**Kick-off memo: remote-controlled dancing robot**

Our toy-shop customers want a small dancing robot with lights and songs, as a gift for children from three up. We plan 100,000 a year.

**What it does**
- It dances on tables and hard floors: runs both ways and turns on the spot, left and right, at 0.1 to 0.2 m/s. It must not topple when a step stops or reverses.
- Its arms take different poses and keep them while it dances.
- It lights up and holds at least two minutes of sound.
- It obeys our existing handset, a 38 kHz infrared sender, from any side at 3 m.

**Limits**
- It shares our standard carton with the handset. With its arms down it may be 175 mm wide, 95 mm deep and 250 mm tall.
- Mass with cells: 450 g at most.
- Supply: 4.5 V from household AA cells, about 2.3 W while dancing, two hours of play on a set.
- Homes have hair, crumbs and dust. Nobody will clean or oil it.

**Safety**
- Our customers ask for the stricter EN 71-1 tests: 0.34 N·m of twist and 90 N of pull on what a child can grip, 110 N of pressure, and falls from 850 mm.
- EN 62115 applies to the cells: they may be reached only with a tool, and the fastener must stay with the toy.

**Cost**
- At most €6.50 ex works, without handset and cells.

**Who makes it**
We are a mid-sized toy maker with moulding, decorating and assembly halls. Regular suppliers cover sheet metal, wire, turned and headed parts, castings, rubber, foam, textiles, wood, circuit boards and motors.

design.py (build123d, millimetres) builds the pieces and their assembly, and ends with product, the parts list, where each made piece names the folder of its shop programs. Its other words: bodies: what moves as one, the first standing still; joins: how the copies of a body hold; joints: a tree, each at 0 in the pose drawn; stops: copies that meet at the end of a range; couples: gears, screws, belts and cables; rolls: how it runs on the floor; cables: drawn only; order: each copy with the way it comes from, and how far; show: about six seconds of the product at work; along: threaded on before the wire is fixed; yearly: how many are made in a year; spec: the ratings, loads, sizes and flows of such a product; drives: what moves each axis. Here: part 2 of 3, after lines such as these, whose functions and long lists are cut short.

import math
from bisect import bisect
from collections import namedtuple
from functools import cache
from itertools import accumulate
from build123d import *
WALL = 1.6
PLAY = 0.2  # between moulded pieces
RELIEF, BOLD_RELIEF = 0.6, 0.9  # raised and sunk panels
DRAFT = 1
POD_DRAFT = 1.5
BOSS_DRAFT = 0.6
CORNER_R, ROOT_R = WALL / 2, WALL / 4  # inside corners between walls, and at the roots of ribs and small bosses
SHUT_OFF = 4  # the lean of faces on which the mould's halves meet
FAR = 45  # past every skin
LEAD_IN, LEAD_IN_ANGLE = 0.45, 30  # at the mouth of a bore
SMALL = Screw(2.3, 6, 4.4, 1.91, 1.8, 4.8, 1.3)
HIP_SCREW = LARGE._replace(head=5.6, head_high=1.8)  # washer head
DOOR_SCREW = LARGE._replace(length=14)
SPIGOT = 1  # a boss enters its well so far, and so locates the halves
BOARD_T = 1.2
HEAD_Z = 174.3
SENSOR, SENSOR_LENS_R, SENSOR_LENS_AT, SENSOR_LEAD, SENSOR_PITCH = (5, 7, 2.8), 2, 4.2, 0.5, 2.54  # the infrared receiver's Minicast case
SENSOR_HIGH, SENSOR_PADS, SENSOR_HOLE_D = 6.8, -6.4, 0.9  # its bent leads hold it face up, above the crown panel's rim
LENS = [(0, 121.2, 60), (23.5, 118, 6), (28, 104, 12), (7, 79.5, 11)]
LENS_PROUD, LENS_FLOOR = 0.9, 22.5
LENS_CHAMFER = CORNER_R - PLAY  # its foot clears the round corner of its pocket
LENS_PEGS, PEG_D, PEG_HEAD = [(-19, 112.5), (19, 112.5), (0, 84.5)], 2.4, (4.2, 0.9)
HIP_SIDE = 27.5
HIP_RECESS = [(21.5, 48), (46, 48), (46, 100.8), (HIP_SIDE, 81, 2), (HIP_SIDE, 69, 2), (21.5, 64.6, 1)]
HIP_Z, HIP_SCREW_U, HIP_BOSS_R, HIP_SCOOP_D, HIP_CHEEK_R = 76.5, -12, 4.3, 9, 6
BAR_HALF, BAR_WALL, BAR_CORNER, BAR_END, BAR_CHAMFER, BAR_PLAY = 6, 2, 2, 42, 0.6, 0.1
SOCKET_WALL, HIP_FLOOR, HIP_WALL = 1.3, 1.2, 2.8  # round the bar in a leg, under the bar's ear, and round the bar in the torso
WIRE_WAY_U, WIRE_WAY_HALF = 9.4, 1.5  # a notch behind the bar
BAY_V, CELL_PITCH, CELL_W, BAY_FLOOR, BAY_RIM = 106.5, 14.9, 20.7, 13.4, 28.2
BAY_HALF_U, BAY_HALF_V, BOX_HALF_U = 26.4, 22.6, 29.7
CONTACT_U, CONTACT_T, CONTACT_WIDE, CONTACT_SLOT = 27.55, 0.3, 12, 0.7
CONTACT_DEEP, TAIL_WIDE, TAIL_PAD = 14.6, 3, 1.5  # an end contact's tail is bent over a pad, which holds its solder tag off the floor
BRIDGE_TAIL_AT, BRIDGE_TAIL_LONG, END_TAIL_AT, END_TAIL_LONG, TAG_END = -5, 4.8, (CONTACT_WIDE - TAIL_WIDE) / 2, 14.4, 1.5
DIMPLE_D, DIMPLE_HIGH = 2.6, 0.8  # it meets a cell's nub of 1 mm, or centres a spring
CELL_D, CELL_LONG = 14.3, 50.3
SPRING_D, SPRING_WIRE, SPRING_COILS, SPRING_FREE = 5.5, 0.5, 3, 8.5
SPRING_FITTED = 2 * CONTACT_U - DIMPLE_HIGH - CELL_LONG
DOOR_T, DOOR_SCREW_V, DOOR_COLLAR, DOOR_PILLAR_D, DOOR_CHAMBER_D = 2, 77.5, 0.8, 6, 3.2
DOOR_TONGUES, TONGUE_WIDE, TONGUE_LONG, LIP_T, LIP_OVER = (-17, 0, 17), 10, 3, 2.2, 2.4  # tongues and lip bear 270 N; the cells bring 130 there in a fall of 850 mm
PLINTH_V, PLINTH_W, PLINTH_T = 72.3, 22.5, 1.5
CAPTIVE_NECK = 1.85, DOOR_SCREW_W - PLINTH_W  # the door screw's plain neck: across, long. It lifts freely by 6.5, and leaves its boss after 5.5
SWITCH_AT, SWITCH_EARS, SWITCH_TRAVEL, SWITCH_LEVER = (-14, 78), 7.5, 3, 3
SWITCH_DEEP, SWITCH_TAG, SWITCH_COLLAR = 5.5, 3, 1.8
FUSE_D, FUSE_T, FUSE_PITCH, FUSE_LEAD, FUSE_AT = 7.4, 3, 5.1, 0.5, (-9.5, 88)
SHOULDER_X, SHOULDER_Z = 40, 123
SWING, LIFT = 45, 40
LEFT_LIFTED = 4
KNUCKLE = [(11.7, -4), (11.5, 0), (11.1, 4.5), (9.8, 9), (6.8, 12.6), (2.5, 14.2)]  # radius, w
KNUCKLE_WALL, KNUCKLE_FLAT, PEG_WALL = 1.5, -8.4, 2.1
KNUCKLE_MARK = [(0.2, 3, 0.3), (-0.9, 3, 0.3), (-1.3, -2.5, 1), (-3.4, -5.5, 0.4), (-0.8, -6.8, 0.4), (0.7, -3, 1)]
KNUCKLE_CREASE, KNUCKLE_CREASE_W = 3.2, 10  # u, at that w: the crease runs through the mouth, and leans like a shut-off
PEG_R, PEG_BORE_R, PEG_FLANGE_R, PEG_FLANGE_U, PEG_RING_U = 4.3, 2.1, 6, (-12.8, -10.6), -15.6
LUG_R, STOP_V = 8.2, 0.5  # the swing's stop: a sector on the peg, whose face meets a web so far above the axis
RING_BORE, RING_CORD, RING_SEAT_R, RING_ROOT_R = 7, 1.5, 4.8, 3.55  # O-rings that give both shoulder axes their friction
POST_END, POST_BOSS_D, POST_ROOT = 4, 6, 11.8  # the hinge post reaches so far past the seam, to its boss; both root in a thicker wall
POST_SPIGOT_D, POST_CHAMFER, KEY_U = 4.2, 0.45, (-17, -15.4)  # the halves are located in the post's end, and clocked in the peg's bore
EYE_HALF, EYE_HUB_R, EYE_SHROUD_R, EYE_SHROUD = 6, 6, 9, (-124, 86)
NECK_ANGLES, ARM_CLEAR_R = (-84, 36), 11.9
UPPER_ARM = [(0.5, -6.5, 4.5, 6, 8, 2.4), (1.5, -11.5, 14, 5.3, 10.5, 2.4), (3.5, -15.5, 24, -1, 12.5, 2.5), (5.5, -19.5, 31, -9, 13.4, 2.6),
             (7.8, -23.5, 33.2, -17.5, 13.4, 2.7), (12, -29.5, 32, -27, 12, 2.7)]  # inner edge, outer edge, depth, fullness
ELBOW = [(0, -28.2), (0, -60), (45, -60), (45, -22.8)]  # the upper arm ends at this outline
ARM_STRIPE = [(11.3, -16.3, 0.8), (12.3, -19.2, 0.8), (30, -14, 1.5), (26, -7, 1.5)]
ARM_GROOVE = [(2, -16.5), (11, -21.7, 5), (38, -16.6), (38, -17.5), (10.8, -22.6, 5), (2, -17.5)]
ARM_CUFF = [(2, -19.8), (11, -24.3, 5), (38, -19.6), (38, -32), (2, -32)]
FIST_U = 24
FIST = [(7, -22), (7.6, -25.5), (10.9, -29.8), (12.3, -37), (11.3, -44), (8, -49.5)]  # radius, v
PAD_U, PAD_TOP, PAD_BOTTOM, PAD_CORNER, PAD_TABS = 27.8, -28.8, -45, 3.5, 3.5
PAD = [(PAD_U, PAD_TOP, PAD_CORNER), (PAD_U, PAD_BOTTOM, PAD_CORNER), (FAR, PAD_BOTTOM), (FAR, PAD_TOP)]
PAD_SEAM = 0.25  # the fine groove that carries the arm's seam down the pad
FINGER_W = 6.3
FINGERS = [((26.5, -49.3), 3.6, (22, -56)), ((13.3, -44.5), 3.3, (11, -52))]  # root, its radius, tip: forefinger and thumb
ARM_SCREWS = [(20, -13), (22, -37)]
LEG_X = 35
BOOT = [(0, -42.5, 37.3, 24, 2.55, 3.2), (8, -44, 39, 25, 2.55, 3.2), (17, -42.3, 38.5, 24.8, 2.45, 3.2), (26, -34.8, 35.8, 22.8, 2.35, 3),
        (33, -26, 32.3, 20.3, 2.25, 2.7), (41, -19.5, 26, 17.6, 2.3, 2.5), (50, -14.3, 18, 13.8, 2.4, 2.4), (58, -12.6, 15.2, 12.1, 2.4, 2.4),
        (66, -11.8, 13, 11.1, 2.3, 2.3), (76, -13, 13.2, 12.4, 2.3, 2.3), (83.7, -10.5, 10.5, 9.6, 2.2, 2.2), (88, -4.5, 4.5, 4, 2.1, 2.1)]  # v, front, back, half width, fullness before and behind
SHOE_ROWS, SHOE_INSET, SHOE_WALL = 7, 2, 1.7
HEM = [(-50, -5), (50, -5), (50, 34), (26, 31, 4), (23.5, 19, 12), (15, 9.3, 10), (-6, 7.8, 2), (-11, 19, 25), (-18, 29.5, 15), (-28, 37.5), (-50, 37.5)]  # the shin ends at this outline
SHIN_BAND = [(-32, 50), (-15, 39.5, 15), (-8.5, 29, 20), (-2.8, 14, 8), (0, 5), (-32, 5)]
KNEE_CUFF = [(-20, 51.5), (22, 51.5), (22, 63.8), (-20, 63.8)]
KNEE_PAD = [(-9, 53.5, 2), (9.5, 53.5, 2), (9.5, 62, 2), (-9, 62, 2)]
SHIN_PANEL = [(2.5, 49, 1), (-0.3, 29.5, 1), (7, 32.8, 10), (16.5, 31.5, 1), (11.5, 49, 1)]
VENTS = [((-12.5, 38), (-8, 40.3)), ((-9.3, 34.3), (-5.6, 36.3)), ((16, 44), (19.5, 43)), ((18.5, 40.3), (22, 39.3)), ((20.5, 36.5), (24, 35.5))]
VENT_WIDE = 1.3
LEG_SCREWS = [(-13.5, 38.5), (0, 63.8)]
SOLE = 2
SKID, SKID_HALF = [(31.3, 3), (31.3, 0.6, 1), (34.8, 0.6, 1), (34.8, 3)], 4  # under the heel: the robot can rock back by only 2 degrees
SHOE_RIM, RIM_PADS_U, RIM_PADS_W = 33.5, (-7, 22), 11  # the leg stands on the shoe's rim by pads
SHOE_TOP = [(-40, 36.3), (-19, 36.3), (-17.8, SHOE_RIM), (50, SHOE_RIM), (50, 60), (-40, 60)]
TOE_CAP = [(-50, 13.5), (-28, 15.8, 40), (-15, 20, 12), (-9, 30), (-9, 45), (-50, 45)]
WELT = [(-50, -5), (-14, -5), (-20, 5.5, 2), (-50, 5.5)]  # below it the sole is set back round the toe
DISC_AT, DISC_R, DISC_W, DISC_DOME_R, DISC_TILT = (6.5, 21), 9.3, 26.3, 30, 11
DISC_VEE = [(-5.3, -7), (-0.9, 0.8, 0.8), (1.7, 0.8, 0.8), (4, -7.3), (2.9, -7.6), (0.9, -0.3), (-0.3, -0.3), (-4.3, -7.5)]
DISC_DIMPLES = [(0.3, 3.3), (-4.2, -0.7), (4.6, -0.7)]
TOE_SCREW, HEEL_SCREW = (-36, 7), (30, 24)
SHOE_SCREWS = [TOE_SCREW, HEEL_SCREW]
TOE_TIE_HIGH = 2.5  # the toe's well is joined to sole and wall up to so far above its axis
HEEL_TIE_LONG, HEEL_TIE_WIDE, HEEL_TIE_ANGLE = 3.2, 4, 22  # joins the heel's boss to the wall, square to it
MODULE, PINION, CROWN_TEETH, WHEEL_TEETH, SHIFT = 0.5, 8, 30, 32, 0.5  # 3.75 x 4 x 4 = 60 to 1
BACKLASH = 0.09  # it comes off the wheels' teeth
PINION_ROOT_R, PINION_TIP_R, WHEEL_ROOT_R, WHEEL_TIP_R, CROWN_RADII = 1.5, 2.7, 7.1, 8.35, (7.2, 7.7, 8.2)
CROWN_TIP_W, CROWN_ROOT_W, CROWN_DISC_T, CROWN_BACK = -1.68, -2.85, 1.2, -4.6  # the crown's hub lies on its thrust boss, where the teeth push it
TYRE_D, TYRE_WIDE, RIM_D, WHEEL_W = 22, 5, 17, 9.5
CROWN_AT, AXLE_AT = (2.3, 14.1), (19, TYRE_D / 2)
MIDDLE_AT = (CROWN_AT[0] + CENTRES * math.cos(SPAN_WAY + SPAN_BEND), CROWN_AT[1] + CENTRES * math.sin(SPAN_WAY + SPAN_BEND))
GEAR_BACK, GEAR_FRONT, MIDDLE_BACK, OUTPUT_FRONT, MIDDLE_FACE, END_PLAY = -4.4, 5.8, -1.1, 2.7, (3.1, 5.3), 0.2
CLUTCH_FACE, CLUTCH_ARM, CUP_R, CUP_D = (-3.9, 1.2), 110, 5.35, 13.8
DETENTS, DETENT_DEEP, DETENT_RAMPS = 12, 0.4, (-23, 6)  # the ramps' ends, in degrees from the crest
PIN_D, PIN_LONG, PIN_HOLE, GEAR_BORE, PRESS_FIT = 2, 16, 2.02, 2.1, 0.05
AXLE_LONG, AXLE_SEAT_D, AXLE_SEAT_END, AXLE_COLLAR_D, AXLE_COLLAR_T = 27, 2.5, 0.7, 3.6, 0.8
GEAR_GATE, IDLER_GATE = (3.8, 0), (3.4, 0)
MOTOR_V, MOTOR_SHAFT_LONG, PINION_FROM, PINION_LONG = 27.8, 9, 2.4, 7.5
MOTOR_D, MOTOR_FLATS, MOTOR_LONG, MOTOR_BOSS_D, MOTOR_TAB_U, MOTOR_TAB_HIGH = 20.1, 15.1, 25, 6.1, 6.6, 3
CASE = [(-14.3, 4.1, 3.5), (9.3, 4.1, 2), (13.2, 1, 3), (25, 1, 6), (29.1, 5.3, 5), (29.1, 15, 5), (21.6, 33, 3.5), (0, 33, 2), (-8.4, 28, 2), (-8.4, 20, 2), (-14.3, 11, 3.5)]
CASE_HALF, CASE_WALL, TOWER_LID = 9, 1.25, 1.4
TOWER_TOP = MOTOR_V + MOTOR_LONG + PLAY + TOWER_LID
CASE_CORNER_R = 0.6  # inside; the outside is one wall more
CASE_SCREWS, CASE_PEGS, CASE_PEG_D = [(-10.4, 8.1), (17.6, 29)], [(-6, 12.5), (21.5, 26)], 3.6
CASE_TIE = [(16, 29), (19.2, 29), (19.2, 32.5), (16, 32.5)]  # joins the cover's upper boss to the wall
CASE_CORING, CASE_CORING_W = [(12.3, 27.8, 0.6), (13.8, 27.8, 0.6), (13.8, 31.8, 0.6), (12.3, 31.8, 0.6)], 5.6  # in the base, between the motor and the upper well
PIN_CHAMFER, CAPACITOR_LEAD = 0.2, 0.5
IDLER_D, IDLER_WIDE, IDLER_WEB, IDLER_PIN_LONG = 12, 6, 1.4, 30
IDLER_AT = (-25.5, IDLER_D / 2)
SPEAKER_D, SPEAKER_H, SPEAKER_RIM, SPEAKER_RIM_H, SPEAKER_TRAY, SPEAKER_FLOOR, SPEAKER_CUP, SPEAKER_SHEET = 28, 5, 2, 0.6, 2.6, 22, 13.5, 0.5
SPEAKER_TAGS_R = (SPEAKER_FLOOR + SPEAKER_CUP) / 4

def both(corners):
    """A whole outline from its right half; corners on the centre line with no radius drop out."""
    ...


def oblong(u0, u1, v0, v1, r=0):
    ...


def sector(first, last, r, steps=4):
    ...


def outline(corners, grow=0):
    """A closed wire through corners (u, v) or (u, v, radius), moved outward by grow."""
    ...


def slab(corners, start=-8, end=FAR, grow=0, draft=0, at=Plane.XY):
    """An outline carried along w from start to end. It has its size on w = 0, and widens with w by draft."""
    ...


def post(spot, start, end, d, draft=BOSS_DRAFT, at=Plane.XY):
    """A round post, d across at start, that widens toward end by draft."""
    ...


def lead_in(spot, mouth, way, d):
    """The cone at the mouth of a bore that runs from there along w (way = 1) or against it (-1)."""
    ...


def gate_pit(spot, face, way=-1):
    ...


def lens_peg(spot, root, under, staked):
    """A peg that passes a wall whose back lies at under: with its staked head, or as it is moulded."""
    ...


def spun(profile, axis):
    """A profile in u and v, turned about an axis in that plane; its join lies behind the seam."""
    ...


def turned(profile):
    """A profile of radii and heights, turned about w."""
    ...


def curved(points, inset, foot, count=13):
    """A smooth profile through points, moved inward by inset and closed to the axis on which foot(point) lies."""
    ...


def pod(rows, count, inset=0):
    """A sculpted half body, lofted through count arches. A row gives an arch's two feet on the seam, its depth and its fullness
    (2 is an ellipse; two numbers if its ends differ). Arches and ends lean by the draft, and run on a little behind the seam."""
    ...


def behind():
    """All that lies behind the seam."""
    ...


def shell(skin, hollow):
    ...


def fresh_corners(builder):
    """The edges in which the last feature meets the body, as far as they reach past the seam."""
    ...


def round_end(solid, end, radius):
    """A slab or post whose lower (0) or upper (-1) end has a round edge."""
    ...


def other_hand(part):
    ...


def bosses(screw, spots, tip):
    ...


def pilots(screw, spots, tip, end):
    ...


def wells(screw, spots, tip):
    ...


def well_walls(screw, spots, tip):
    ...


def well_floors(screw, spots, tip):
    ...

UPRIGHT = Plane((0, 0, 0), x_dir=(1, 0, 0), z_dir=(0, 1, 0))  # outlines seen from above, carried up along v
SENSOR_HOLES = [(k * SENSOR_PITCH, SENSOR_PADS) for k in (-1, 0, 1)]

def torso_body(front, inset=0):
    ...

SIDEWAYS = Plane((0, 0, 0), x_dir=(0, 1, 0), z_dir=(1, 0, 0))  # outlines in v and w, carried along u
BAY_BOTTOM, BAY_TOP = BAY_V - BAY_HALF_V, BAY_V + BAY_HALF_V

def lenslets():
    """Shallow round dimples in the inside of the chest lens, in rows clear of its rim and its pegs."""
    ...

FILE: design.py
def make_chest_lens(staked=True):
    """Its pegs pass through the floor of the chest's pocket and are staked behind it."""
    floor = Plane.XY.offset(LENS_FLOOR)
    with BuildPart() as room:
        add(torso_body(True, WALL - LENS_PROUD) & slab(both(LENS), -1, 15, -1.4, -DRAFT, floor))
        add([post(spot, LENS_FLOOR - 2, FAR, PEG_D + 1) for spot in LENS_PEGS], mode=Mode.SUBTRACT)
    with BuildPart() as lens:
        add(slab(both(LENS), 0, 15, 0, -DRAFT, floor))
        chamfer(lens.faces().sort_by(Axis.Z)[0].edges(), LENS_CHAMFER)
        add(torso_body(True, -LENS_PROUD), mode=Mode.INTERSECT)
        add(room.part, mode=Mode.SUBTRACT)
        add(lenslets(), mode=Mode.SUBTRACT)
        add([piece for spot in LENS_PEGS for piece in lens_peg(spot, LENS_FLOOR, LENS_FLOOR - WALL, staked)])
    return lens.part


def make_battery_door():
    """The screw's thread is driven once through the hole in its collar. After that it lifts into the pillar's chamber, and can't drop out."""
    screw, foot = (0, DOOR_SCREW_V), PLINTH_W - BAY_RIM
    edge = both([(5, DOOR_SCREW_V - 4.6, 5), (12, BAY_BOTTOM - WALL, 3), (BOX_HALF_U, BAY_BOTTOM - WALL, 2.5), (BOX_HALF_U, BAY_TOP - PLAY, 0.6)])
    with BuildPart() as door:
        add(slab(edge, 0, DOOR_T))
        with BuildSketch():
            with Locations(*[(u, BAY_TOP) for u in DOOR_TONGUES]):
                RectangleRounded(TONGUE_WIDE, 2 * TONGUE_LONG, 1)
        extrude(amount=DOOR_T)
        chamfer(door.edges().filter_by(Axis.X).group_by(Axis.Y)[-1].group_by(Axis.Z)[-1], 0.5)
        with BuildSketch(Plane.XY.offset(DOOR_T)):  # grip ridges
            with Locations((0, BAY_V - 8)), GridLocations(0, 6, 1, 3):
                SlotOverall(40, 2.4)
        extrude(amount=RELIEF)
        add([post(screw, foot, 0, DOOR_PILLAR_D, DRAFT), post(screw, DOOR_T, DOOR_T + DOOR_COLLAR, DOOR_PILLAR_D + 1, 0)])
        add(post(screw, DOOR_COLLAR, foot, DOOR_CHAMBER_D), mode=Mode.SUBTRACT)
        with Locations(screw):
            Hole(DOOR_SCREW.pilot / 2)
    return door.part


BAR_CROWN = BAR_HALF * (1 - math.tan(math.radians(BOSS_DRAFT)))  # top and bottom fall away from the parting
BAR = [corner for side in (1, -1) for corner in ((0, -side * BAR_HALF), (side * BAR_HALF, -side * BAR_CROWN, BAR_CORNER), (side * BAR_HALF, side * BAR_CROWN, BAR_CORNER))]
BAR_SOCKET = oblong(-BAR_HALF, BAR_HALF, -BAR_HALF, BAR_HALF, BAR_CORNER)
BAR_SEAT = LEG_X - HIP_FLOOR  # the face of the ear that a leg is screwed to
EAR_HALF = HIP_SCREW.boss / 2
BAR_EAR = [(1 - BAR_HALF, -EAR_HALF - 0.2), (1 - BAR_HALF, EAR_HALF + 0.2), *((HIP_SCREW_U - EAR_HALF, side * EAR_HALF, EAR_HALF - 0.1) for side in (1, -1))]


def bar_cores():
    """The hollow in one half of the hip bar, the pocket in its ear, and the hip screw's pilot hole."""
    hollow = slab(oblong(-BAR_HALF, BAR_HALF, -BAR_HALF, BAR_HALF, BAR_WALL + 0.6), WALL / 2 - HIP_SIDE, BAR_END - HIP_SIDE, -BAR_WALL, BOSS_DRAFT, Plane.XY.offset(HIP_SIDE))
    pocket = slab(oblong(HIP_SCREW_U + EAR_HALF, -BAR_HALF - 0.1, 1.4 - EAR_HALF, EAR_HALF - 1.4, 0.6), HIP_SIDE + WALL - BAR_SEAT, 0, draft=DRAFT, at=Plane.XY.offset(BAR_SEAT))
    return [hollow, pocket, post((HIP_SCREW_U, 0), BAR_SEAT, HIP_SIDE, HIP_SCREW.pilot, -BOSS_DRAFT)]


def make_hip_bar():
    """A box tube across the pelvis, trapped in the torso's seam between its two ears. Each end plugs into a leg, which is screwed to the ear."""
    beside_torso = slab(oblong(-FAR, FAR, HIP_SIDE, FAR), -FAR, 0, draft=BOSS_DRAFT, at=Plane.YZ)
    with BuildPart() as bar:
        add([slab(BAR, 0, BAR_SEAT), slab(BAR, 0, BAR_END - BAR_SEAT, draft=-BOSS_DRAFT, at=Plane.XY.offset(BAR_SEAT))])
        chamfer(bar.faces().sort_by(Axis.Z)[-1].edges(), BAR_CHAMFER)
        add(slab(BAR_EAR, 0, BAR_SEAT) & beside_torso)
        add(bar_cores(), mode=Mode.SUBTRACT)
        mirror(about=Plane.XY)
    return bar.part


END_CONTACT_EDGE = [(-CONTACT_WIDE / 2, 0, 0.5), (END_TAIL_AT - TAIL_WIDE / 2, 0, 0.2), (END_TAIL_AT - TAIL_WIDE / 2, -END_TAIL_LONG, 0.5),
                    (CONTACT_WIDE / 2, -END_TAIL_LONG, 0.5), (CONTACT_WIDE / 2, CONTACT_DEEP, 0.5), (-CONTACT_WIDE / 2, CONTACT_DEEP, 0.5)]
TAIL_HOLE, BRIDGE_HOLE, PILOT_HOLE_D = (END_TAIL_AT, TAG_END - END_TAIL_LONG), (0, CONTACT_DEEP / 2), 1.6  # the die's pilots enter these holes
BRIDGE_PLATE = oblong(-(CONTACT_WIDE + CELL_PITCH) / 2, (CONTACT_WIDE + CELL_PITCH) / 2, 0, CONTACT_DEEP, 0.5)
BRIDGE_EDGE = BRIDGE_PLATE[:1] + [(BRIDGE_TAIL_AT + side * TAIL_WIDE / 2, v, 0.2) for side, v in ((-1, 0), (-1, -BRIDGE_TAIL_LONG), (1, -BRIDGE_TAIL_LONG), (1, 0))] + BRIDGE_PLATE[1:]
END_DIMPLES = [(0, CELL_W - BAY_FLOOR)]
BRIDGE_DIMPLES = [(side * CELL_PITCH / 2, CELL_W - BAY_FLOOR) for side in (1, -1)]
BRIDGE_BEND, END_BEND = WALL + 0.05, WALL + TAIL_PAD + 0.05  # the bent tails lie so far behind the plates
BEND_LOSS = CONTACT_T * (0.75 * math.pi - 3)
SOLDER_TAG = END_TAIL_AT, -END_BEND - CONTACT_T, END_TAIL_LONG - TAG_END - END_BEND - BEND_LOSS  # the hole in the bent tail


def contact_plate(edge, dimples, hole):
    with BuildPart() as plate:
        add(slab(edge, 0, CONTACT_T))
        for base, mode in ((CONTACT_T, Mode.ADD), (0, Mode.SUBTRACT)):
            add([post(spot, base + DIMPLE_HIGH, base, DIMPLE_D, 45) for spot in dimples], mode=mode)
        with Locations(hole):
            Hole(PILOT_HOLE_D / 2)
    return plate.part


def bent_over(plate, middle, bend):
    """A contact as it sits: its tail has passed through the floor of the bay, and is bent over behind it."""
    t = CONTACT_T
    start = t - bend
    end = start - 0.75 * math.pi * t
    root = slab(oblong(middle - TAIL_WIDE / 2, middle + TAIL_WIDE / 2, start - 1, start), 0, t).faces().sort_by(Axis.Y)[-1]
    with BuildPart() as contact:
        add(plate & slab(oblong(-FAR, FAR, start, FAR), -2, 2))
        revolve(root, Axis((0, start, 2 * t), (-1, 0, 0)), 90)
        add(Pos(0, -bend, 2 * t) * Rot(-90, 0, 0) * Pos(0, -end, -t) * (plate & slab(oblong(-FAR, FAR, -FAR, end), -2, 2)))
    return contact.part


def make_end_contact(bent=True):
    plate = contact_plate(END_CONTACT_EDGE, END_DIMPLES, TAIL_HOLE)
    return bent_over(plate, END_TAIL_AT, END_BEND) if bent else plate


def make_bridge_contact(bent=True):
    plate = contact_plate(BRIDGE_EDGE, BRIDGE_DIMPLES, BRIDGE_HOLE)
    return bent_over(plate, BRIDGE_TAIL_AT, BRIDGE_BEND) if bent else plate


def make_cell_spring():
    with BuildPart() as spring:
        with BuildSketch():
            Circle(SPRING_D / 2)
            Circle(SPRING_D / 2 - SPRING_WIRE, mode=Mode.SUBTRACT)
        extrude(amount=SPRING_FITTED)
    return spring.part


# ---------------------------------------------------------------- shoulder and arm

@cache
def knuckle_body(inset=0):
    return turned(curved(KNUCKLE, inset, lambda p: Vector(0, p.Y), 9))


@cache
def knuckle_half(front):
    (flange_in, flange_out), centre = PEG_FLANGE_U, [(0, 0)]
    peg = [(KNUCKLE_FLAT + 1, 0), (KNUCKLE_FLAT + 1, PEG_R), (flange_out, PEG_R), (flange_out, PEG_FLANGE_R), (flange_in, PEG_FLANGE_R), (flange_in, PEG_R),
           (PEG_RING_U + 1, PEG_R), (PEG_RING_U + 1, RING_ROOT_R), (PEG_RING_U - 1, RING_ROOT_R), (PEG_RING_U - 1, RING_ROOT_R + 0.5), (PEG_RING_U - 2, RING_ROOT_R + 0.4), (PEG_RING_U - 2, 0)]
    inboard = oblong(-20, KNUCKLE_FLAT, -15, 15)
    lug = [tuple(Vector(v, w).rotate(Axis.Z, SWING))[:2] for v, w in ((STOP_V, -3), (STOP_V, 15), (-15, 15), (-15, -3))]
    with BuildPart() as skin:
        add(knuckle_body())
        add(slab(inboard, -6, 20, draft=DRAFT), mode=Mode.SUBTRACT)
        add(slab(oblong(KNUCKLE_CREASE, 15, -15, 15), -12, 12, draft=SHUT_OFF, at=Plane.XY.offset(KNUCKLE_CREASE_W)) - knuckle_body(0.35), mode=Mode.SUBTRACT)
        add(spun(peg, Axis.X))
        add(slab(lug, flange_in, flange_out, at=SIDEWAYS) & spun(oblong(flange_in - 1, flange_out + 1, 0, LUG_R), Axis.X))
        if front:
            add(slab(KNUCKLE_MARK, 5, 20) - knuckle_body(0.45), mode=Mode.SUBTRACT)
        else:
            add(post((0, 0), SMALL.floor - POST_END, FAR, SMALL.head + 0.4), mode=Mode.SUBTRACT)
            add(post((0, 0), -POST_END - SPIGOT - 1, SMALL.floor - POST_END - 0.1, 10, 0))
    with BuildPart() as hollow:
        add(knuckle_body(KNUCKLE_WALL) & post((0, 0), -10, POST_ROOT, FAR, 0))
        add(slab(inboard, -6, 20, PEG_WALL, DRAFT), mode=Mode.SUBTRACT)
        add(slab(sector(NECK_ANGLES[0], NECK_ANGLES[1] + LIFT, 16), -1, EYE_HALF + PLAY, draft=-SHUT_OFF))  # the mouth, whose ends stop the arm
        add(post((0, 0), -20, -4, 2 * PEG_BORE_R, 0, SIDEWAYS))
        add(behind())
        if front:
            add([post((0, 0), POST_END, POST_ROOT, POST_SPIGOT_D), post((0, 0), POST_END + SPIGOT + 0.1, FAR, POST_BOSS_D)], mode=Mode.SUBTRACT)
            add(pilots(SMALL, centre, POST_END, 12.5))
        else:  # the well is the post that the arm turns on; its chamfer opens the friction ring
            r, tip, cup = RING_ROOT_R - 0.04, -POST_END - SPIGOT, POST_SPIGOT_D / 2 + 0.06
            add(turned([(0, -POST_END), (cup, -POST_END), (cup + 0.1, tip), (r - POST_CHAMFER, tip), (r, tip + 1.4), (r + 0.25, 20), (0, 20)]), mode=Mode.SUBTRACT)
            add(post((0, 0), -POST_END - 1, SMALL.floor - POST_END, SMALL.d + 0.3, 0))
            add([post((0, 0), *KEY_U, 2 * PEG_BORE_R - 0.1, 0, SIDEWAYS), slab(oblong(*KEY_U, -PEG_R, PEG_R), 0, PEG_R)], mode=Mode.SUBTRACT)
    return skin.part, hollow.part


def make_left_knuckle_front():
    return shell(*knuckle_half(True))


def make_right_knuckle_front():
    return other_hand(make_left_knuckle_front())


def make_right_knuckle_rear():
    return shell(*knuckle_half(False))


def make_left_knuckle_rear():
    return other_hand(make_right_knuckle_rear())


@cache
def upper_arm_body(inset=0):
    return pod(UPPER_ARM, 10, inset)


FIST_AXIS = Axis((FIST_U, 0, 0), (0, 1, 0))


@cache
def fist_body(inset=0):
    return spun(curved([(FIST_U + r, v) for r, v in FIST], inset, lambda p: Vector(FIST_U, p.Y), 11), FIST_AXIS)


def finger(root, tip):
    way = Vector(tip) - Vector(root)
    profile = [(0, 0), (2.4, 0), (1.7, way.length + 1, 1.6), (0, way.length + 1)]
    return Plane((*root, FINGER_W), x_dir=(0, 0, 1), z_dir=way).location * turned(profile)


@cache
def arm_half(front):
    wrist_end = oblong(0, 45, -60, FIST[-1][1] + 0.5)
    with BuildPart() as upper:
        add(upper_arm_body())
        add([slab(panel, -2) - upper_arm_body(RELIEF) for panel in [ARM_GROOVE, ARM_CUFF] + [ARM_STRIPE] * front], mode=Mode.SUBTRACT)
        add([slab(ELBOW, draft=POD_DRAFT), post((0, 0), -8, FAR, 2 * ARM_CLEAR_R - 0.2, DRAFT)], mode=Mode.SUBTRACT)
    with BuildPart() as skin:
        add(upper.part)
        add(fist_body() - slab(wrist_end, -15, draft=POD_DRAFT))
        add(slab(sector(*NECK_ANGLES, 16), -3, EYE_HALF, draft=-SHUT_OFF) & post((0, 0), -4, 10, 2 * ARM_CLEAR_R + 1, -BOSS_DRAFT))
        add(slab(sector(*EYE_SHROUD, 16, 6), -3, EYE_HALF, draft=-BOSS_DRAFT) & post((0, 0), -4, 10, 2 * EYE_SHROUD_R + 0.1, -BOSS_DRAFT))
        add(post((0, 0), -3, EYE_HALF, 2 * EYE_HUB_R + 0.1, -BOSS_DRAFT))
        for root, r, tip in FINGERS:  # the curled fingers are a ridge, from which forefinger and thumb stand out
            add(Pos(root) * turned([(0, -3), (r + 0.1, -3), (r - 0.1, FINGER_W + 3, 2.5), (0, FINGER_W + 3)]))
            if front:
                add(finger(root, tip))
        if not front:
            add(wells(SMALL, ARM_SCREWS, -SPIGOT), mode=Mode.SUBTRACT)
    with BuildPart() as hollow:
        add(upper_arm_body(WALL))
        add([slab(ELBOW, grow=WALL, draft=POD_DRAFT), post((0, 0), -8, FAR, 2 * (ARM_CLEAR_R + 1.4), DRAFT)], mode=Mode.SUBTRACT)
        add(fist_body(WALL) - slab(wrist_end, -15, grow=WALL, draft=POD_DRAFT))
        coring = sector(NECK_ANGLES[0] + 14, NECK_ANGLES[1] - 32, 14.3, 5) + sector(NECK_ANGLES[1] - 24, NECK_ANGLES[1] - 12, 11, 1)[1:]
        ring = slab(sector(EYE_SHROUD[0] + 13, EYE_SHROUD[1] - 13, 16, 6), -1, EYE_HALF - 1.4, draft=-DRAFT) & post((0, 0), -2, 10, 2 * EYE_SHROUD_R - 2.4, -DRAFT)
        add(slab(coring, -1, EYE_HALF - 1.4, draft=-DRAFT) + ring - post((0, 0), -2, 10, 2 * EYE_HUB_R - 0.2, DRAFT))
        add([post((u + math.copysign(0.4, FIST_U - u), v + 0.7), -1, FINGER_W + 1, 2 * r - 3, -DRAFT) for (u, v), r, _ in FINGERS])
        add(slab(PAD, -1, 16, PLAY / 2, BOSS_DRAFT))
        bore = RING_ROOT_R + 0.22
        add(turned([(0, -1), (RING_SEAT_R, -1), (RING_SEAT_R, 1), (bore, 1), (bore - 0.06, EYE_HALF + 1), (0, EYE_HALF + 1)]))
        add(behind())
        if front:
            add(bosses(SMALL, ARM_SCREWS, -SPIGOT), mode=Mode.SUBTRACT)
            add(pilots(SMALL, ARM_SCREWS, -SPIGOT, 10))
        else:
            add(well_walls(SMALL, ARM_SCREWS, -SPIGOT), mode=Mode.SUBTRACT)
            add(well_floors(SMALL, ARM_SCREWS, -SPIGOT))
    return skin.part, hollow.part


def make_left_arm_front():
    return shell(*arm_half(True))


def make_right_arm_front():
    return other_hand(make_left_arm_front())


def make_right_arm_rear():
    return shell(*arm_half(False))


def make_left_arm_rear():
    return other_hand(make_right_arm_rear())


def make_forearm_pad():
    """Its ends bear on the edges of the arm's window, and a tab at top and bottom hooks behind the shell."""
    def band(top, bottom, half):
        return slab(oblong(FIST_U + 3, FAR, bottom, top), -half, half)

    with BuildPart() as pad:
        add(fist_body(-RELIEF) & slab(PAD, -16, 16))
        add([fist_body(1.2), slab(PAD, -PAD_SEAM, PAD_SEAM, 1) - fist_body(PAD_SEAM - RELIEF)], mode=Mode.SUBTRACT)
        for top, bottom in ((PAD_TOP, PAD_TOP - 1.8), (PAD_BOTTOM + 1.8, PAD_BOTTOM)):
            add((fist_body(0.8) & band(top, bottom, PAD_TABS + 0.2)) - fist_body(2.6))
        for top, bottom in ((PAD_TOP + 1.3, PAD_TOP - 1.5), (PAD_BOTTOM + 1.5, PAD_BOTTOM - 1.3)):
            add((fist_body(WALL + 0.15) & band(top, bottom, PAD_TABS)) - fist_body(2.8))
    return pad.part


# ---------------------------------------------------------------- leg and shoe

@cache
def boot_body(inset=0, rows=len(BOOT)):
    return pod([(front, v, back, v, *rest) for v, front, back, *rest in BOOT[:rows]], 20 if rows == len(BOOT) else 12, inset)


def wire_notch():
    """The motor's wires are threaded through the hip bar's sleeve, and then laid aside into this notch."""
    notch = [(BAR_HALF - 1, -WIRE_WAY_HALF), (WIRE_WAY_U, -WIRE_WAY_HALF, 0.8), (WIRE_WAY_U, WIRE_WAY_HALF, 0.8), (BAR_HALF - 1, WIRE_WAY_HALF)]
    return slab(notch, -1, LEG_X - HIP_SIDE, 0.3, -SHUT_OFF, Plane((0, HIP_Z, 0)))


def vent(start, end):
    along = (Vector(end) - Vector(start)).normalized()
    across = along.cross(Vector(0, 0, VENT_WIDE / 2))
    return [(*tuple(Vector(p) + across * side)[:2], 0.4) for p, side in ((start, 1), (end, 1), (end, -1), (start, -1))]


@cache
def leg_half(outer):
    """The hip bar passes through a sleeve in the inner half into a socket in the outer one. Its ear lies in the inner half's boss."""
    hip, screw, rim = Plane((0, HIP_Z, 0)), (HIP_SCREW_U, HIP_Z), HIP_BOSS_R - EAR_HALF
    sleeve = slab(BAR_SOCKET, -1, 14, BAR_PLAY + SOCKET_WALL, BOSS_DRAFT, hip)
    torso_side = [(v, LEG_X - u, *r) for u, v, *r in HIP_RECESS[2:]]  # the inner half follows the torso's hip recess
    torso_side += [(torso_side[-1][0], 20), (torso_side[0][0], 20)]
    with BuildPart() as skin:
        add(boot_body())
        add([boot_body(-BOLD_RELIEF) & slab(panel, -1.5, draft=-BOSS_DRAFT) for panel in [SHIN_BAND, KNEE_CUFF] + [SHIN_PANEL] * outer])
        if outer:
            add(boot_body(-2 * BOLD_RELIEF) & slab(KNEE_PAD, 4))
            add([slab(vent(*ends), 4) - boot_body(RELIEF) for ends in VENTS], mode=Mode.SUBTRACT)
            add(slab(BAR_EAR, -1.5, HIP_SCREW.floor, rim, -DRAFT, hip))
            add([post(screw, HIP_SCREW.floor, 20, HIP_SCOOP_D, POD_DRAFT), post((0, HIP_Z), 8, 20, 2 * HIP_CHEEK_R, 0) - boot_body(RELIEF)], mode=Mode.SUBTRACT)
        else:
            add(slab(BAR_EAR, -1.5, 9, rim, -BOSS_DRAFT, hip))
            add([slab(torso_side, -20, 20, 0.4, at=SIDEWAYS), *wells(SMALL, LEG_SCREWS, -SPIGOT)], mode=Mode.SUBTRACT)
            add([slab(BAR_SOCKET, -2, 14, BAR_PLAY, BOSS_DRAFT, hip), slab(BAR_EAR, HIP_FLOOR, 14, BAR_PLAY, BOSS_DRAFT, hip)], mode=Mode.SUBTRACT)
    with BuildPart() as hollow:
        add(boot_body(WALL))
        add([slab(HEM, -2, draft=-DRAFT), post(DISC_AT, 15, 30, 2 * (DISC_R + PLAY) + 0.2, -DRAFT)])
        add([slab(oblong(u - 3, u + 3, SHOE_RIM + 0.25, SHOE_RIM + 2), RIM_PADS_W, 25, -0.25, BOSS_DRAFT) for u in RIM_PADS_U], mode=Mode.SUBTRACT)
        if outer:
            add([sleeve - slab(BAR_SOCKET, -2, 15, BAR_PLAY, -BOSS_DRAFT, hip), post(screw, -1, 20, HIP_SCOOP_D + 2 * SOCKET_WALL, POD_DRAFT)
                 - slab(BAR_SOCKET, -2, 21, BAR_PLAY, -BOSS_DRAFT, hip)], mode=Mode.SUBTRACT)
        else:
            add([slab(torso_side, -20, 20, 0.4 + WALL, at=SIDEWAYS), sleeve, slab(BAR_EAR, -1, 14, rim, BOSS_DRAFT, hip)], mode=Mode.SUBTRACT)
            add(wire_notch())
        add(post(screw, -1, 2, HIP_SCREW.d + 0.3, 0))
        add(behind())
        if outer:
            add(bosses(SMALL, LEG_SCREWS, -SPIGOT), mode=Mode.SUBTRACT)
            add(pilots(SMALL, LEG_SCREWS, -SPIGOT, 9))
        else:
            add(well_walls(SMALL, LEG_SCREWS, -SPIGOT), mode=Mode.SUBTRACT)
            add(well_floors(SMALL, LEG_SCREWS, -SPIGOT))
    return skin.part, hollow.part


def make_left_leg_outer():
    return shell(*leg_half(True))


def make_right_leg_outer():
    return other_hand(make_left_leg_outer())


def make_right_leg_inner():
    return shell(*leg_half(False))


def make_left_leg_inner():
    return other_hand(make_right_leg_inner())


def disc_dome(inset):
    centre = Vector(*DISC_AT, DISC_W) - Vector(0, 0, DISC_DOME_R).rotate(Axis.X, -DISC_TILT)
    return Pos(centre) * Rot(90, 0, -90) * Solid.make_sphere(DISC_DOME_R - inset)


def sole_windows(outer):
    """The ways out for the idler, and for the gear case with its wheel."""
    ways = [(IDLER_AT[0], IDLER_D / 2 + 0.4, IDLER_WIDE / 2 + PLAY), (AXLE_AT[0], 10.8, WHEEL_W + TYRE_WIDE + 0.6 if outer else CASE_HALF + 0.3)]
    return [slab(oblong(u - half, u + half, 0, SOLE + WALL + 2), -1, deep, draft=-SHUT_OFF) for u, half, deep in ways]


@cache
def shoe_half(outer):
    """The ankle disc is part of the shoe, and stands in a hole of the shin: that hangs the shoe in the leg, whose pads keep it from turning."""
    ground, drum = oblong(-50, 50, -10, SOLE), 17
    marks = [Pos(DISC_AT) * slab(DISC_VEE, 20), *(Pos(DISC_AT) * post(spot, 20, 30, 1.3, 0) for spot in DISC_DIMPLES)]
    with BuildPart() as skin:
        add(boot_body(SHOE_INSET, SHOE_ROWS))
        add([slab(panel, -2) - boot_body(SHOE_INSET + 0.5, SHOE_ROWS) for panel in (TOE_CAP, WELT)], mode=Mode.SUBTRACT)
        add(slab(ground, -12, draft=DRAFT), mode=Mode.SUBTRACT)
        add([post(DISC_AT, drum, 30, 2 * DISC_R + 0.2, -DRAFT) & disc_dome(0), slab(SKID, -1, SKID_HALF, draft=-DRAFT)])
        add([mark - disc_dome(0.5) for mark in marks], mode=Mode.SUBTRACT)
        if not outer:
            add(wells(SMALL, SHOE_SCREWS, -SPIGOT), mode=Mode.SUBTRACT)
    with BuildPart() as hollow:
        add(boot_body(SHOE_INSET + SHOE_WALL, SHOE_ROWS))
        add(slab(ground, -12, grow=WALL, draft=DRAFT), mode=Mode.SUBTRACT)
        fillet(fresh_corners(hollow), CORNER_R)
        add([round_end(post(DISC_AT, 12, 30, 2 * (DISC_R - WALL) + 0.4, -DRAFT) & disc_dome(WALL), -1, CORNER_R), slab(SHOE_TOP, -2, draft=-DRAFT)])
        add([post(spot, CASE_HALF + 0.1, FAR, CASE_PEG_D + 2.8) for spot in CASE_PEGS], mode=Mode.SUBTRACT)
        fillet(fresh_corners(hollow), ROOT_R)
        add(post(IDLER_AT, IDLER_WIDE / 2 + PLAY, FAR, 5.4), mode=Mode.SUBTRACT)
        add([post(spot, CASE_HALF, end, CASE_PEG_D + 0.25, -BOSS_DRAFT) for spot, end in zip(CASE_PEGS, (20.5, 16))] + [post(IDLER_AT, IDLER_PIN_LONG / 2 + PLAY, 2, PIN_D + 0.04)])
        add(sole_windows(outer))
        heel_tie = Pos(HEEL_SCREW) * Rot(0, 0, HEEL_TIE_ANGLE) * slab(oblong(0, HEEL_TIE_LONG, -HEEL_TIE_WIDE / 2, HEEL_TIE_WIDE / 2), -1, draft=BOSS_DRAFT)
        toe_tie = slab(oblong(-FAR, TOE_SCREW[0], 0, TOE_SCREW[1] + TOE_TIE_HIGH), -1, draft=BOSS_DRAFT)
        add(heel_tie if outer else toe_tie, mode=Mode.SUBTRACT)
        add(behind())
        if outer:
            add(bosses(SMALL, SHOE_SCREWS, -SPIGOT), mode=Mode.SUBTRACT)
            add(pilots(SMALL, SHOE_SCREWS, -SPIGOT, 7))
        else:
            add(well_walls(SMALL, SHOE_SCREWS, -SPIGOT), mode=Mode.SUBTRACT)
            add(well_floors(SMALL, SHOE_SCREWS, -SPIGOT))
    return skin.part, hollow.part


def make_left_shoe_outer():
    return shell(*shoe_half(True))

def make_right_shoe_outer():
    return other_hand(make_left_shoe_outer())


def make_right_shoe_inner():
    return shell(*shoe_half(False))


def make_left_shoe_inner():
    return other_hand(make_right_shoe_inner())


# ---------------------------------------------------------------- foot drive

def terminal_window():
    """The motor's terminals and rear bearing stand in it."""
    u, top = CROWN_AT[0], MOTOR_V + MOTOR_LONG
    return slab(oblong(u - MOTOR_TAB_U - 1.5, u + MOTOR_TAB_U + 1.5, top - 1, top + 3), -1, MOTOR_BOSS_D / 2 + 0.4, draft=-SHUT_OFF)


@cache
def case_half(cover):
    """The cover carries the bosses. The base, which is mirrored to face it, takes the screws' heads."""
    inner, flat = CASE_HALF - CASE_WALL, MOTOR_FLATS / 2 + 0.1
    bore, top, u = MOTOR_D / 2 + 0.15, TOWER_TOP - TOWER_LID, CROWN_AT[0]
    tower = post((u, 0), 20, 60, 2 * (bore + CASE_WALL), 0, UPRIGHT) & slab(oblong(-30, 40, MOTOR_V - 1.3, TOWER_TOP), -2, CASE_HALF, draft=-BOSS_DRAFT)
    pocket = post((u, 0), 20, 60, 2 * bore, 0, UPRIGHT) & slab(oblong(-30, 40, MOTOR_V, top), -1 - flat, 0, draft=-BOSS_DRAFT, at=Plane.XY.offset(flat))
    pocket = pocket.fillet(CASE_CORNER_R, [edge for edge in pocket.edges() if edge.bounding_box().size.Y < 1 and edge.bounding_box().max.Z > 0])
    seat_end = u + bore + 1.1 if cover else FAR  # in the base the motor's seat takes in the upper well, and leaves no slit beside it
    if cover:  # each bearing boss: place, tip, and the wheel that it is cut back for
        bearings = [(CROWN_AT, GEAR_FRONT + END_PLAY, None), (MIDDLE_AT, GEAR_FRONT + END_PLAY, None), (AXLE_AT, OUTPUT_FRONT + END_PLAY, MIDDLE_AT)]
    else:
        bearings = [(CROWN_AT, -CROWN_BACK, None), (MIDDLE_AT, END_PLAY - MIDDLE_BACK, CROWN_AT), (AXLE_AT, END_PLAY + AXLE_COLLAR_T - GEAR_BACK, None)]
    with BuildPart() as skin:
        add(round_end(slab(CASE, -2, CASE_HALF, draft=-BOSS_DRAFT), -1, CASE_CORNER_R + CASE_WALL))
        add(tower)
        add([post(spot, CASE_HALF - CASE_CORNER_R, CASE_HALF + 3, CASE_PEG_D, -DRAFT) for spot in CASE_PEGS])
        if not cover:
            add([*wells(SMALL, CASE_SCREWS, -SPIGOT), slab(CASE_CORING, 0, 5, draft=DRAFT, at=Plane.XY.offset(CASE_CORING_W))], mode=Mode.SUBTRACT)
    with BuildPart() as hollow:
        add(slab(CASE, -1, inner, -CASE_WALL + 0.05, -BOSS_DRAFT))
        add(slab(oblong(-30, seat_end, MOTOR_V - 1.2, top), -2, draft=BOSS_DRAFT), mode=Mode.SUBTRACT)
        fillet(hollow.faces().sort_by(Axis.Z)[-1].edges() + fresh_corners(hollow), CASE_CORNER_R)
        add([pocket, post((u, 0), MOTOR_V - 3, MOTOR_V + 1, MOTOR_BOSS_D + 0.04, 0, UPRIGHT)])
        add(terminal_window())
        for spot, tip, wheel in bearings:
            boss, d, end = post(spot, tip, FAR, 4.6), *((GEAR_BORE, 15) if spot is AXLE_AT else (PIN_HOLE, PIN_LONG / 2 + 0.1))
            add(boss - post(wheel, 0, MIDDLE_FACE[1] + 0.6, 2 * WHEEL_TIP_R + 1.8, -BOSS_DRAFT) if wheel else boss, mode=Mode.SUBTRACT)
            fillet(fresh_corners(hollow), ROOT_R)
            add([post(spot, 0.5, end, d, 0), lead_in(spot, tip, 1, d)])
        add(behind())
        if cover:
            add(bosses(SMALL, CASE_SCREWS, -SPIGOT) + [post(CASE_SCREWS[0], 0.1, FAR, 6.6), slab(CASE_TIE, 0.1, draft=BOSS_DRAFT)], mode=Mode.SUBTRACT)
            add(pilots(SMALL, CASE_SCREWS, -SPIGOT, inner))
        else:
            add(well_walls(SMALL, CASE_SCREWS, -SPIGOT), mode=Mode.SUBTRACT)
            add(well_floors(SMALL, CASE_SCREWS, -SPIGOT))
    return skin.part, hollow.part


def make_gear_case_cover():
    return shell(*case_half(True))


def make_gear_case_base():
    return other_hand(shell(*case_half(False)))


def half_tooth(teeth, r):
    """Half the angle that an involute tooth of 20 degrees takes up at radius r."""
    pressure = math.radians(20)
    shift, backlash = (SHIFT, 0) if teeth == PINION else (-SHIFT, BACKLASH)
    here = math.acos(min(MODULE * teeth / 2 * math.cos(pressure) / r, 1))
    return (math.pi / 2 + 2 * shift * math.tan(pressure) - backlash / MODULE) / teeth + math.tan(pressure) - pressure - math.tan(here) + here


def toothed(teeth, start, end):
    """A pinion or a wheel with a tooth on +u."""
    root, tip = (PINION_ROOT_R, PINION_TIP_R) if teeth == PINION else (WHEEL_ROOT_R, WHEEL_TIP_R)
    base = MODULE * teeth / 2 * math.cos(math.radians(20))
    point = lambda r, k, side: Vector(r, 0).rotate(Axis.Z, 360 * k / teeth + side * math.degrees(half_tooth(teeth, r)))
    edges = []
    for k in range(teeth):
        for side in (-1, 1):
            edges += [Edge.make_line(point(root, k, side), point(base, k, side)), Edge.make_three_point_arc(*(point(r, k, side) for r in (base, (base + tip) / 2, tip)))]
        edges += [Edge.make_line(point(tip, k, -1), point(tip, k, 1)), Edge.make_line(point(root, k, 1), point(root, k + 1, -1))]
    return Solid.extrude(Pos(0, 0, start) * Face(Wire(edges)), (0, 0, end - start))


def crown_tooth():
    """A face-gear tooth: at each radius the rack tooth that the pinion rolls on there."""
    sections = []
    for r in CROWN_RADII:
        rolling = r * PINION / CROWN_TEETH
        slope = math.tan(math.acos(MODULE * CROWN_TEETH / 2 * math.cos(math.radians(20)) / r))
        half = math.pi * r / CROWN_TEETH - rolling * half_tooth(PINION, rolling) - BACKLASH / 2
        wide = [(half - (w + rolling) * slope, w) for w in (CROWN_ROOT_W - 0.05, CROWN_TIP_W)]
        sections.append(Wire.make_polygon([(r, side * h, w) for side, (h, w) in zip((-1, 1, 1, -1), (wide[0], wide[0], wide[1], wide[1]))]))
    return Solid.make_loft(sections)


def make_motor_pinion():
    """It is pressed on until the floor of its bore meets the end of the shaft."""
    centre, bore = (0, 0), PIN_D - PRESS_FIT
    with BuildPart() as pinion:
        add(toothed(PINION, 0, PINION_LONG))
        add([post(centre, 0, MOTOR_SHAFT_LONG - PINION_FROM, bore, 0), lead_in(centre, 0, 1, bore)], mode=Mode.SUBTRACT)
    return pinion.part


def make_crown_gear():
    centre, back = (0, 0), CROWN_ROOT_W - CROWN_DISC_T
    with BuildPart() as gear:
        add([post(centre, back, CROWN_ROOT_W, 2 * CROWN_RADII[-1] + 0.2, 0), post(centre, CROWN_BACK, back, 4.4, 0)])
        with PolarLocations(0, CROWN_TEETH):
            add(crown_tooth())
        add(post(centre, 2.2, CROWN_ROOT_W, 2 * PINION_TIP_R + 0.1, DRAFT))
        add(toothed(PINION, 2.2, GEAR_FRONT))
        Hole(GEAR_BORE / 2)
        add([lead_in(centre, CROWN_BACK, 1, GEAR_BORE), gate_pit(GEAR_GATE, back, 1)], mode=Mode.SUBTRACT)
    return gear.part


def make_middle_gear():
    with BuildPart() as gear:
        add(toothed(WHEEL_TEETH, *MIDDLE_FACE))
        add(toothed(PINION, MIDDLE_BACK, MIDDLE_FACE[0]))
        add(post((0, 0), MIDDLE_FACE[1], GEAR_FRONT, 4, 0))
        Hole(GEAR_BORE / 2)
        add([lead_in((0, 0), MIDDLE_BACK, 1, GEAR_BORE), gate_pit(GEAR_GATE, MIDDLE_FACE[1])], mode=Mode.SUBTRACT)
    return gear.part


def detent(r):
    """A tooth on radius r. Its long ramp faces the way in which the clutch's arm is pushed end on, and would lock on a steep one."""
    long, short = DETENT_RAMPS
    foot, start, middle, crest, end, heel = (Vector(r + rise, 0).rotate(Axis.Z, turn) for rise, turn in (
        (-1.2, long), (0, long), (DETENT_DEEP / 2, long / 2), (DETENT_DEEP, 0), (0, short), (-1.2, short)))
    return Face(Wire([Edge.make_three_point_arc(start, middle, crest), *Wire.make_polygon([crest, end, heel, foot, start], close=False).edges()]))


def make_output_gear():
    """It is loose on the axle, and drives through the detents in its cup."""
    with BuildPart() as gear:
        add(toothed(WHEEL_TEETH, MIDDLE_BACK + END_PLAY, OUTPUT_FRONT))
        add(post((0, 0), CLUTCH_FACE[0], 0, CUP_D, 0))
        with BuildSketch(Plane.XY.offset(CLUTCH_FACE[1] + 0.1)):
            Circle(CUP_R)
            with PolarLocations(0, DETENTS):
                add(detent(CUP_R + 0.02))
        extrude(amount=-FAR, mode=Mode.SUBTRACT)
        Hole(GEAR_BORE / 2)
        add([lead_in((0, 0), CLUTCH_FACE[1] + 0.1, 1, GEAR_BORE), gate_pit(GEAR_GATE, OUTPUT_FRONT)], mode=Mode.SUBTRACT)
    return gear.part


def make_slip_clutch():
    """Two curved spring arms, whose noses ride out of the gear's detents at about 28 mN m one way and 40 the other. Its hub is pressed home on the axle's collar."""
    inner, outer = 3.6, 4.6
    with BuildPart() as clutch:
        with BuildSketch(Plane.XY.offset(CLUTCH_FACE[0])):
            Circle(outer)
            Circle(inner, mode=Mode.SUBTRACT)
            for turn in (0, 180):
                make_face(outline(sector(turn + CLUTCH_ARM + 20, turn + 180 + DETENT_RAMPS[0], 8)).edges(), mode=Mode.SUBTRACT)
            Rectangle(2 * outer - 1, 1.4, rotation=CLUTCH_ARM + 10)
            Circle(2.3)
            with PolarLocations(0, 2):
                add(detent(CUP_R))
        extrude(amount=CLUTCH_FACE[1] - CLUTCH_FACE[0])
        add(post((0, 0), GEAR_BACK, CLUTCH_FACE[0], 4.4, 0))
        Hole((AXLE_SEAT_D - PRESS_FIT) / 2)
        add(lead_in((0, 0), GEAR_BACK, 1, AXLE_SEAT_D - PRESS_FIT), mode=Mode.SUBTRACT)
    return clutch.part


def axle_profile():
    """Radii and heights: two journals, and between them the collar and the clutch's seat."""
    end, r, seat, collar, back = AXLE_LONG / 2, PIN_D / 2, AXLE_SEAT_D / 2, AXLE_COLLAR_D / 2, GEAR_BACK - AXLE_COLLAR_T
    return [(0, -end), (r - PIN_CHAMFER, -end), (r, PIN_CHAMFER - end), (r, back), (collar, back), (collar, GEAR_BACK), (seat, GEAR_BACK),
            (seat, AXLE_SEAT_END), (r, AXLE_SEAT_END + LEAD_IN), (r, end - PIN_CHAMFER), (r - PIN_CHAMFER, end), (0, end)]


def make_drive_axle():
    """Hardened, and knurled on the seat and on both ends: one gearbox serves either foot, and takes the wheel on its outer end."""
    with BuildPart() as axle:
        with BuildSketch(Plane.XZ):
            Polygon(*axle_profile(), align=None)
        revolve(axis=Axis.Z)
    return axle.part


def make_drive_wheel():
    """It is pressed on until the floor of its bore meets the end of the axle."""
    r, bore, floor = RIM_D / 2, (PIN_D - PRESS_FIT) / 2, AXLE_LONG / 2 - WHEEL_W
    with BuildPart() as wheel:
        with BuildSketch(Plane.XZ):
            Polygon((bore + 0.3, 0), (2.4, 0), (2.5, TYRE_WIDE - 1.4), (r - 1.5, TYRE_WIDE - 1.4), (r - 1.4, 0), (r - 0.4, 0), (r, 0.5),
                    (r, TYRE_WIDE - 0.9), (r + 0.8, TYRE_WIDE - 0.9), (r + 0.8, TYRE_WIDE), (0, TYRE_WIDE), (0, floor), (bore, floor), (bore, 0.3), align=None)
        revolve(axis=Axis.Z)
    return wheel.part


def make_tyre():
    with BuildPart() as tyre:
        with BuildSketch():
            Circle(TYRE_D / 2)
        extrude(amount=TYRE_WIDE - 0.9)
        fillet(tyre.edges().filter_by(GeomType.CIRCLE), 0.7)
        Hole(RIM_D / 2 - 0.3)  # stretched onto the rim
    return tyre.part


def make_idler_wheel():
    r, half = IDLER_D / 2, IDLER_WIDE / 2
    side = [(GEAR_BORE / 2, half - LEAD_IN), (GEAR_BORE / 2 + 0.3, half), (2.3, half), (2.4, IDLER_WEB / 2), (r - 1.6, IDLER_WEB / 2), (r - 1.5, half - 0.3), (r - 0.3, half - 0.3, 0.6)]
    with BuildPart() as wheel:
        with BuildSketch(Plane.XZ):
            make_face(outline([*side, (r, 0), *((c[0], -c[1], *c[2:]) for c in side[::-1])]).edges())
        revolve(axis=Axis.Z)
    return wheel.part


# ---------------------------------------------------------------- bought parts

def make_pin(long):
    with BuildPart() as dowel:
        Cylinder(PIN_D / 2, long, align=(Align.CENTER, Align.CENTER, Align.MIN))
        chamfer(dowel.edges().filter_by(GeomType.CIRCLE), PIN_CHAMFER)
    return dowel.part


def cross_head(profile, high, d):
    with BuildPart() as screw:
        add(turned(profile))
        with Locations((0, 0, high)):
            for turn in (0, 90):
                Box(d, 0.2 * d, high, rotation=(0, 0, turn), mode=Mode.SUBTRACT)
    return screw.part


def make_tapping_screw(screw):
    r, head, high = screw.d / 2, screw.head / 2, screw.head_high
    top = [(head, 0.5), (head - 0.6, 0.6), (head - 0.7, high, 0.9)] if screw is HIP_SCREW else [(head, high, 0.45 * high)]
    return cross_head([(0, -screw.length), (0.2 * r, -screw.length), (r, 0.8 * screw.d - screw.length), (r, 0), (head, 0), *top, (0, high)], high, screw.d)


def make_door_screw():
    across, long = CAPTIVE_NECK
    with BuildPart() as screw:
        add(make_tapping_screw(DOOR_SCREW))
        add(turned(oblong(across / 2, DOOR_SCREW.d, -long, 0)), mode=Mode.SUBTRACT)
    return screw.part


def make_switch_screw():
    return cross_head([(0, -4), (0.75, -4), (1, -3.75), (1, 0), (2, 0), (2, 1.6, 0.9), (0, 1.6)], 1.6, 2)


def make_friction_ring():
    with BuildPart() as ring:
        Torus((RING_BORE + RING_CORD) / 2, RING_CORD / 2)
    return ring.part


def make_cell():
    with BuildPart() as cell:
        Cylinder(CELL_D / 2, CELL_LONG - 1.2, align=(Align.CENTER, Align.CENTER, Align.MIN))
        chamfer(cell.edges().filter_by(GeomType.CIRCLE), 0.4)
        Cylinder(2.55, CELL_LONG, align=(Align.CENTER, Align.CENTER, Align.MIN))
    return cell.part


def make_motor():
    top = Align.CENTER, Align.CENTER, Align.MAX
    with BuildPart() as motor:
        for less, long in ((0, MOTOR_LONG - 5), (1, MOTOR_LONG)):  # can and end cap
            with BuildSketch():
                Circle((MOTOR_D - less) / 2)
                Rectangle(MOTOR_D, MOTOR_FLATS - less, mode=Mode.INTERSECT)
            extrude(amount=-long)
        fillet(motor.faces().sort_by(Axis.Z)[-1].edges(), 0.9)
        Cylinder(MOTOR_BOSS_D / 2, 1.6, align=(Align.CENTER, Align.CENTER, Align.MIN))
        Cylinder(PIN_D / 2 + 0.02, 5.2, mode=Mode.SUBTRACT)
        with Locations((0, 0, -MOTOR_LONG)):
            Cylinder(MOTOR_BOSS_D / 2, 1.5, align=top)
            with GridLocations(2 * MOTOR_TAB_U, 0, 2, 1):
                Box(0.4, 2, MOTOR_TAB_HIGH, align=top)
    return motor.part


def make_motor_shaft():
    with BuildPart() as shaft:
        add(post((0, 0), -2.5, MOTOR_SHAFT_LONG, PIN_D, 0))
        chamfer(shaft.edges().group_by(Axis.Z)[-1], 0.2)
    return shaft.part


def make_motor_capacitor():
    with BuildPart() as capacitor:
        Cylinder(1.2, 4)
        fillet(capacitor.edges().filter_by(GeomType.CIRCLE), 0.6)
        Cylinder(CAPACITOR_LEAD / 2, 2 * MOTOR_TAB_U + 1.2)
    return capacitor.part


def formed_lead(d, *spots):
    path = Wire.make_polygon(spots, close=False)
    return Solid.sweep(Face(Wire.make_circle(d / 2, Plane(spots[0], z_dir=path % 0))), path, transition=Transition.RIGHT)


def make_infrared_receiver():
    wide, long, thick = SENSOR
    middle = SENSOR_HIGH + thick / 2
    with BuildPart() as receiver:
        add(slab(oblong(-wide / 2, wide / 2, -SENSOR_LENS_AT, long - SENSOR_LENS_AT, 0.4), SENSOR_HIGH, SENSOR_HIGH + thick))
        with Locations((0, 0, SENSOR_HIGH + thick)):
            Sphere(SENSOR_LENS_R)
        for u, v in SENSOR_HOLES:
            add(formed_lead(SENSOR_LEAD, (u, v, -BOARD_T - 1), (u, v, middle), (u * 0.8, 0.5 - SENSOR_LENS_AT, middle)))
    return receiver.part


def make_fuse():
    """Its leads are spread: one lies across the plus contact's tag, the other along the switch's."""
    tag, switch = ((FUSE_PLACE.inverse() * end).position for end in (PLUS_TAG, SWITCH_TAGS[0]))
    across, beside, half = tag.X - TAG_END, switch.X - FUSE_LEAD, FUSE_PITCH / 2
    with BuildPart() as fuse:
        Cylinder(FUSE_D / 2, FUSE_T)
        fillet(fuse.edges().filter_by(GeomType.CIRCLE), 1.2)
        add(formed_lead(FUSE_LEAD, (0, half, 0), (across, half, 0), (across, tag.Y + TAIL_WIDE / 2, 0)))
        add(formed_lead(FUSE_LEAD, (0, -half, 0), (beside, -half, 0), (beside, switch.Y, 0), (beside, switch.Y, switch.Z + SWITCH_TAG - 0.2)))
    return fuse.part


def make_switch_body():
    top = Align.CENTER, Align.CENTER, Align.MAX
    with BuildPart() as body:
        Box(2 * SWITCH_EARS + 4.5, 5.8, 0.5, align=top)
        Box(11, 5.6, SWITCH_DEEP, align=top)
        Box(SWITCH_LEVER + SWITCH_TRAVEL, SWITCH_LEVER + 0.2, 2, align=top, mode=Mode.SUBTRACT)
        with GridLocations(2 * SWITCH_EARS, 0, 2, 1):
            Cylinder(1.6, SWITCH_COLLAR, align=top)
            Hole(1)
        with Locations((0, 0, -SWITCH_DEEP)), GridLocations(SWITCH_TRAVEL, 0, 3, 1):
            Box(0.5, 1.6, SWITCH_TAG, align=top)
    return body.part


def make_switch_lever():
    with BuildPart() as lever:
        with BuildSketch(Plane.XY.offset(-1.95)):
            Rectangle(SWITCH_LEVER, SWITCH_LEVER)
        extrude(amount=7)
    return lever.part


def make_speaker_basket():
    rim, floor, front = SPEAKER_D / 2 - SPEAKER_RIM - 0.8, SPEAKER_FLOOR / 2, -SPEAKER_RIM_H
    with BuildPart() as basket:
        with BuildSketch(Plane.XZ):
            Polygon((0, -SPEAKER_TRAY), (floor, -SPEAKER_TRAY), (rim, front), (SPEAKER_D / 2, front), (SPEAKER_D / 2, front - SPEAKER_SHEET), (rim + SPEAKER_SHEET, front - SPEAKER_SHEET),
                    (floor + 0.4, -SPEAKER_TRAY - SPEAKER_SHEET), (SPEAKER_CUP / 2, -SPEAKER_TRAY - SPEAKER_SHEET), (SPEAKER_CUP / 2, -SPEAKER_H), (0, -SPEAKER_H), align=None)
        revolve(axis=Axis.Z)
        with PolarLocations(SPEAKER_TAGS_R, 6):
            Hole(1.1)
        with Locations((0, -SPEAKER_TAGS_R, -SPEAKER_TRAY - SPEAKER_SHEET)):  # terminal strip
            Box(5, 3.6, 0.8, align=(Align.CENTER, Align.CENTER, Align.MAX))
    return basket.part


def make_speaker_cone():
    edge, coil = SPEAKER_D / 2 - SPEAKER_RIM, 0.36 * SPEAKER_CUP
    film = [(edge, -SPEAKER_RIM_H), (edge - 2.5, -SPEAKER_RIM_H), (coil, -2), (coil / 2, -1.1), (0, -0.9)]
    with BuildPart() as cone:
        with BuildSketch(Plane.XZ):  # the film, with the gasket on its rim
            Polygon((edge, 0), (SPEAKER_D / 2, 0), (SPEAKER_D / 2, -SPEAKER_RIM_H), *film[1:], *((r, z + 0.25) for r, z in film[::-1]), align=None)
        revolve(axis=Axis.Z)
    return cone.part


# ---------------------------------------------------------------- places

# The way that a half shell faces. The robot's own left is +x; copy 1 of a pair is the left one.
SIDES = (1, -1)
FRONT, LEFT, OVER = Location(Plane.XZ), Location(Plane.YZ), Rot(180, 0, 0)
REAR, RIGHT = Rot(0, 0, 180) * FRONT, Rot(0, 0, 180) * LEFT
FACING = {1: LEFT, -1: RIGHT}
HEAD = Pos(0, 0, HEAD_Z)
SHOULDER = {side: Pos(side * SHOULDER_X, 0, SHOULDER_Z) for side in SIDES}
LIFTED = {1: LEFT_LIFTED, -1: 0}
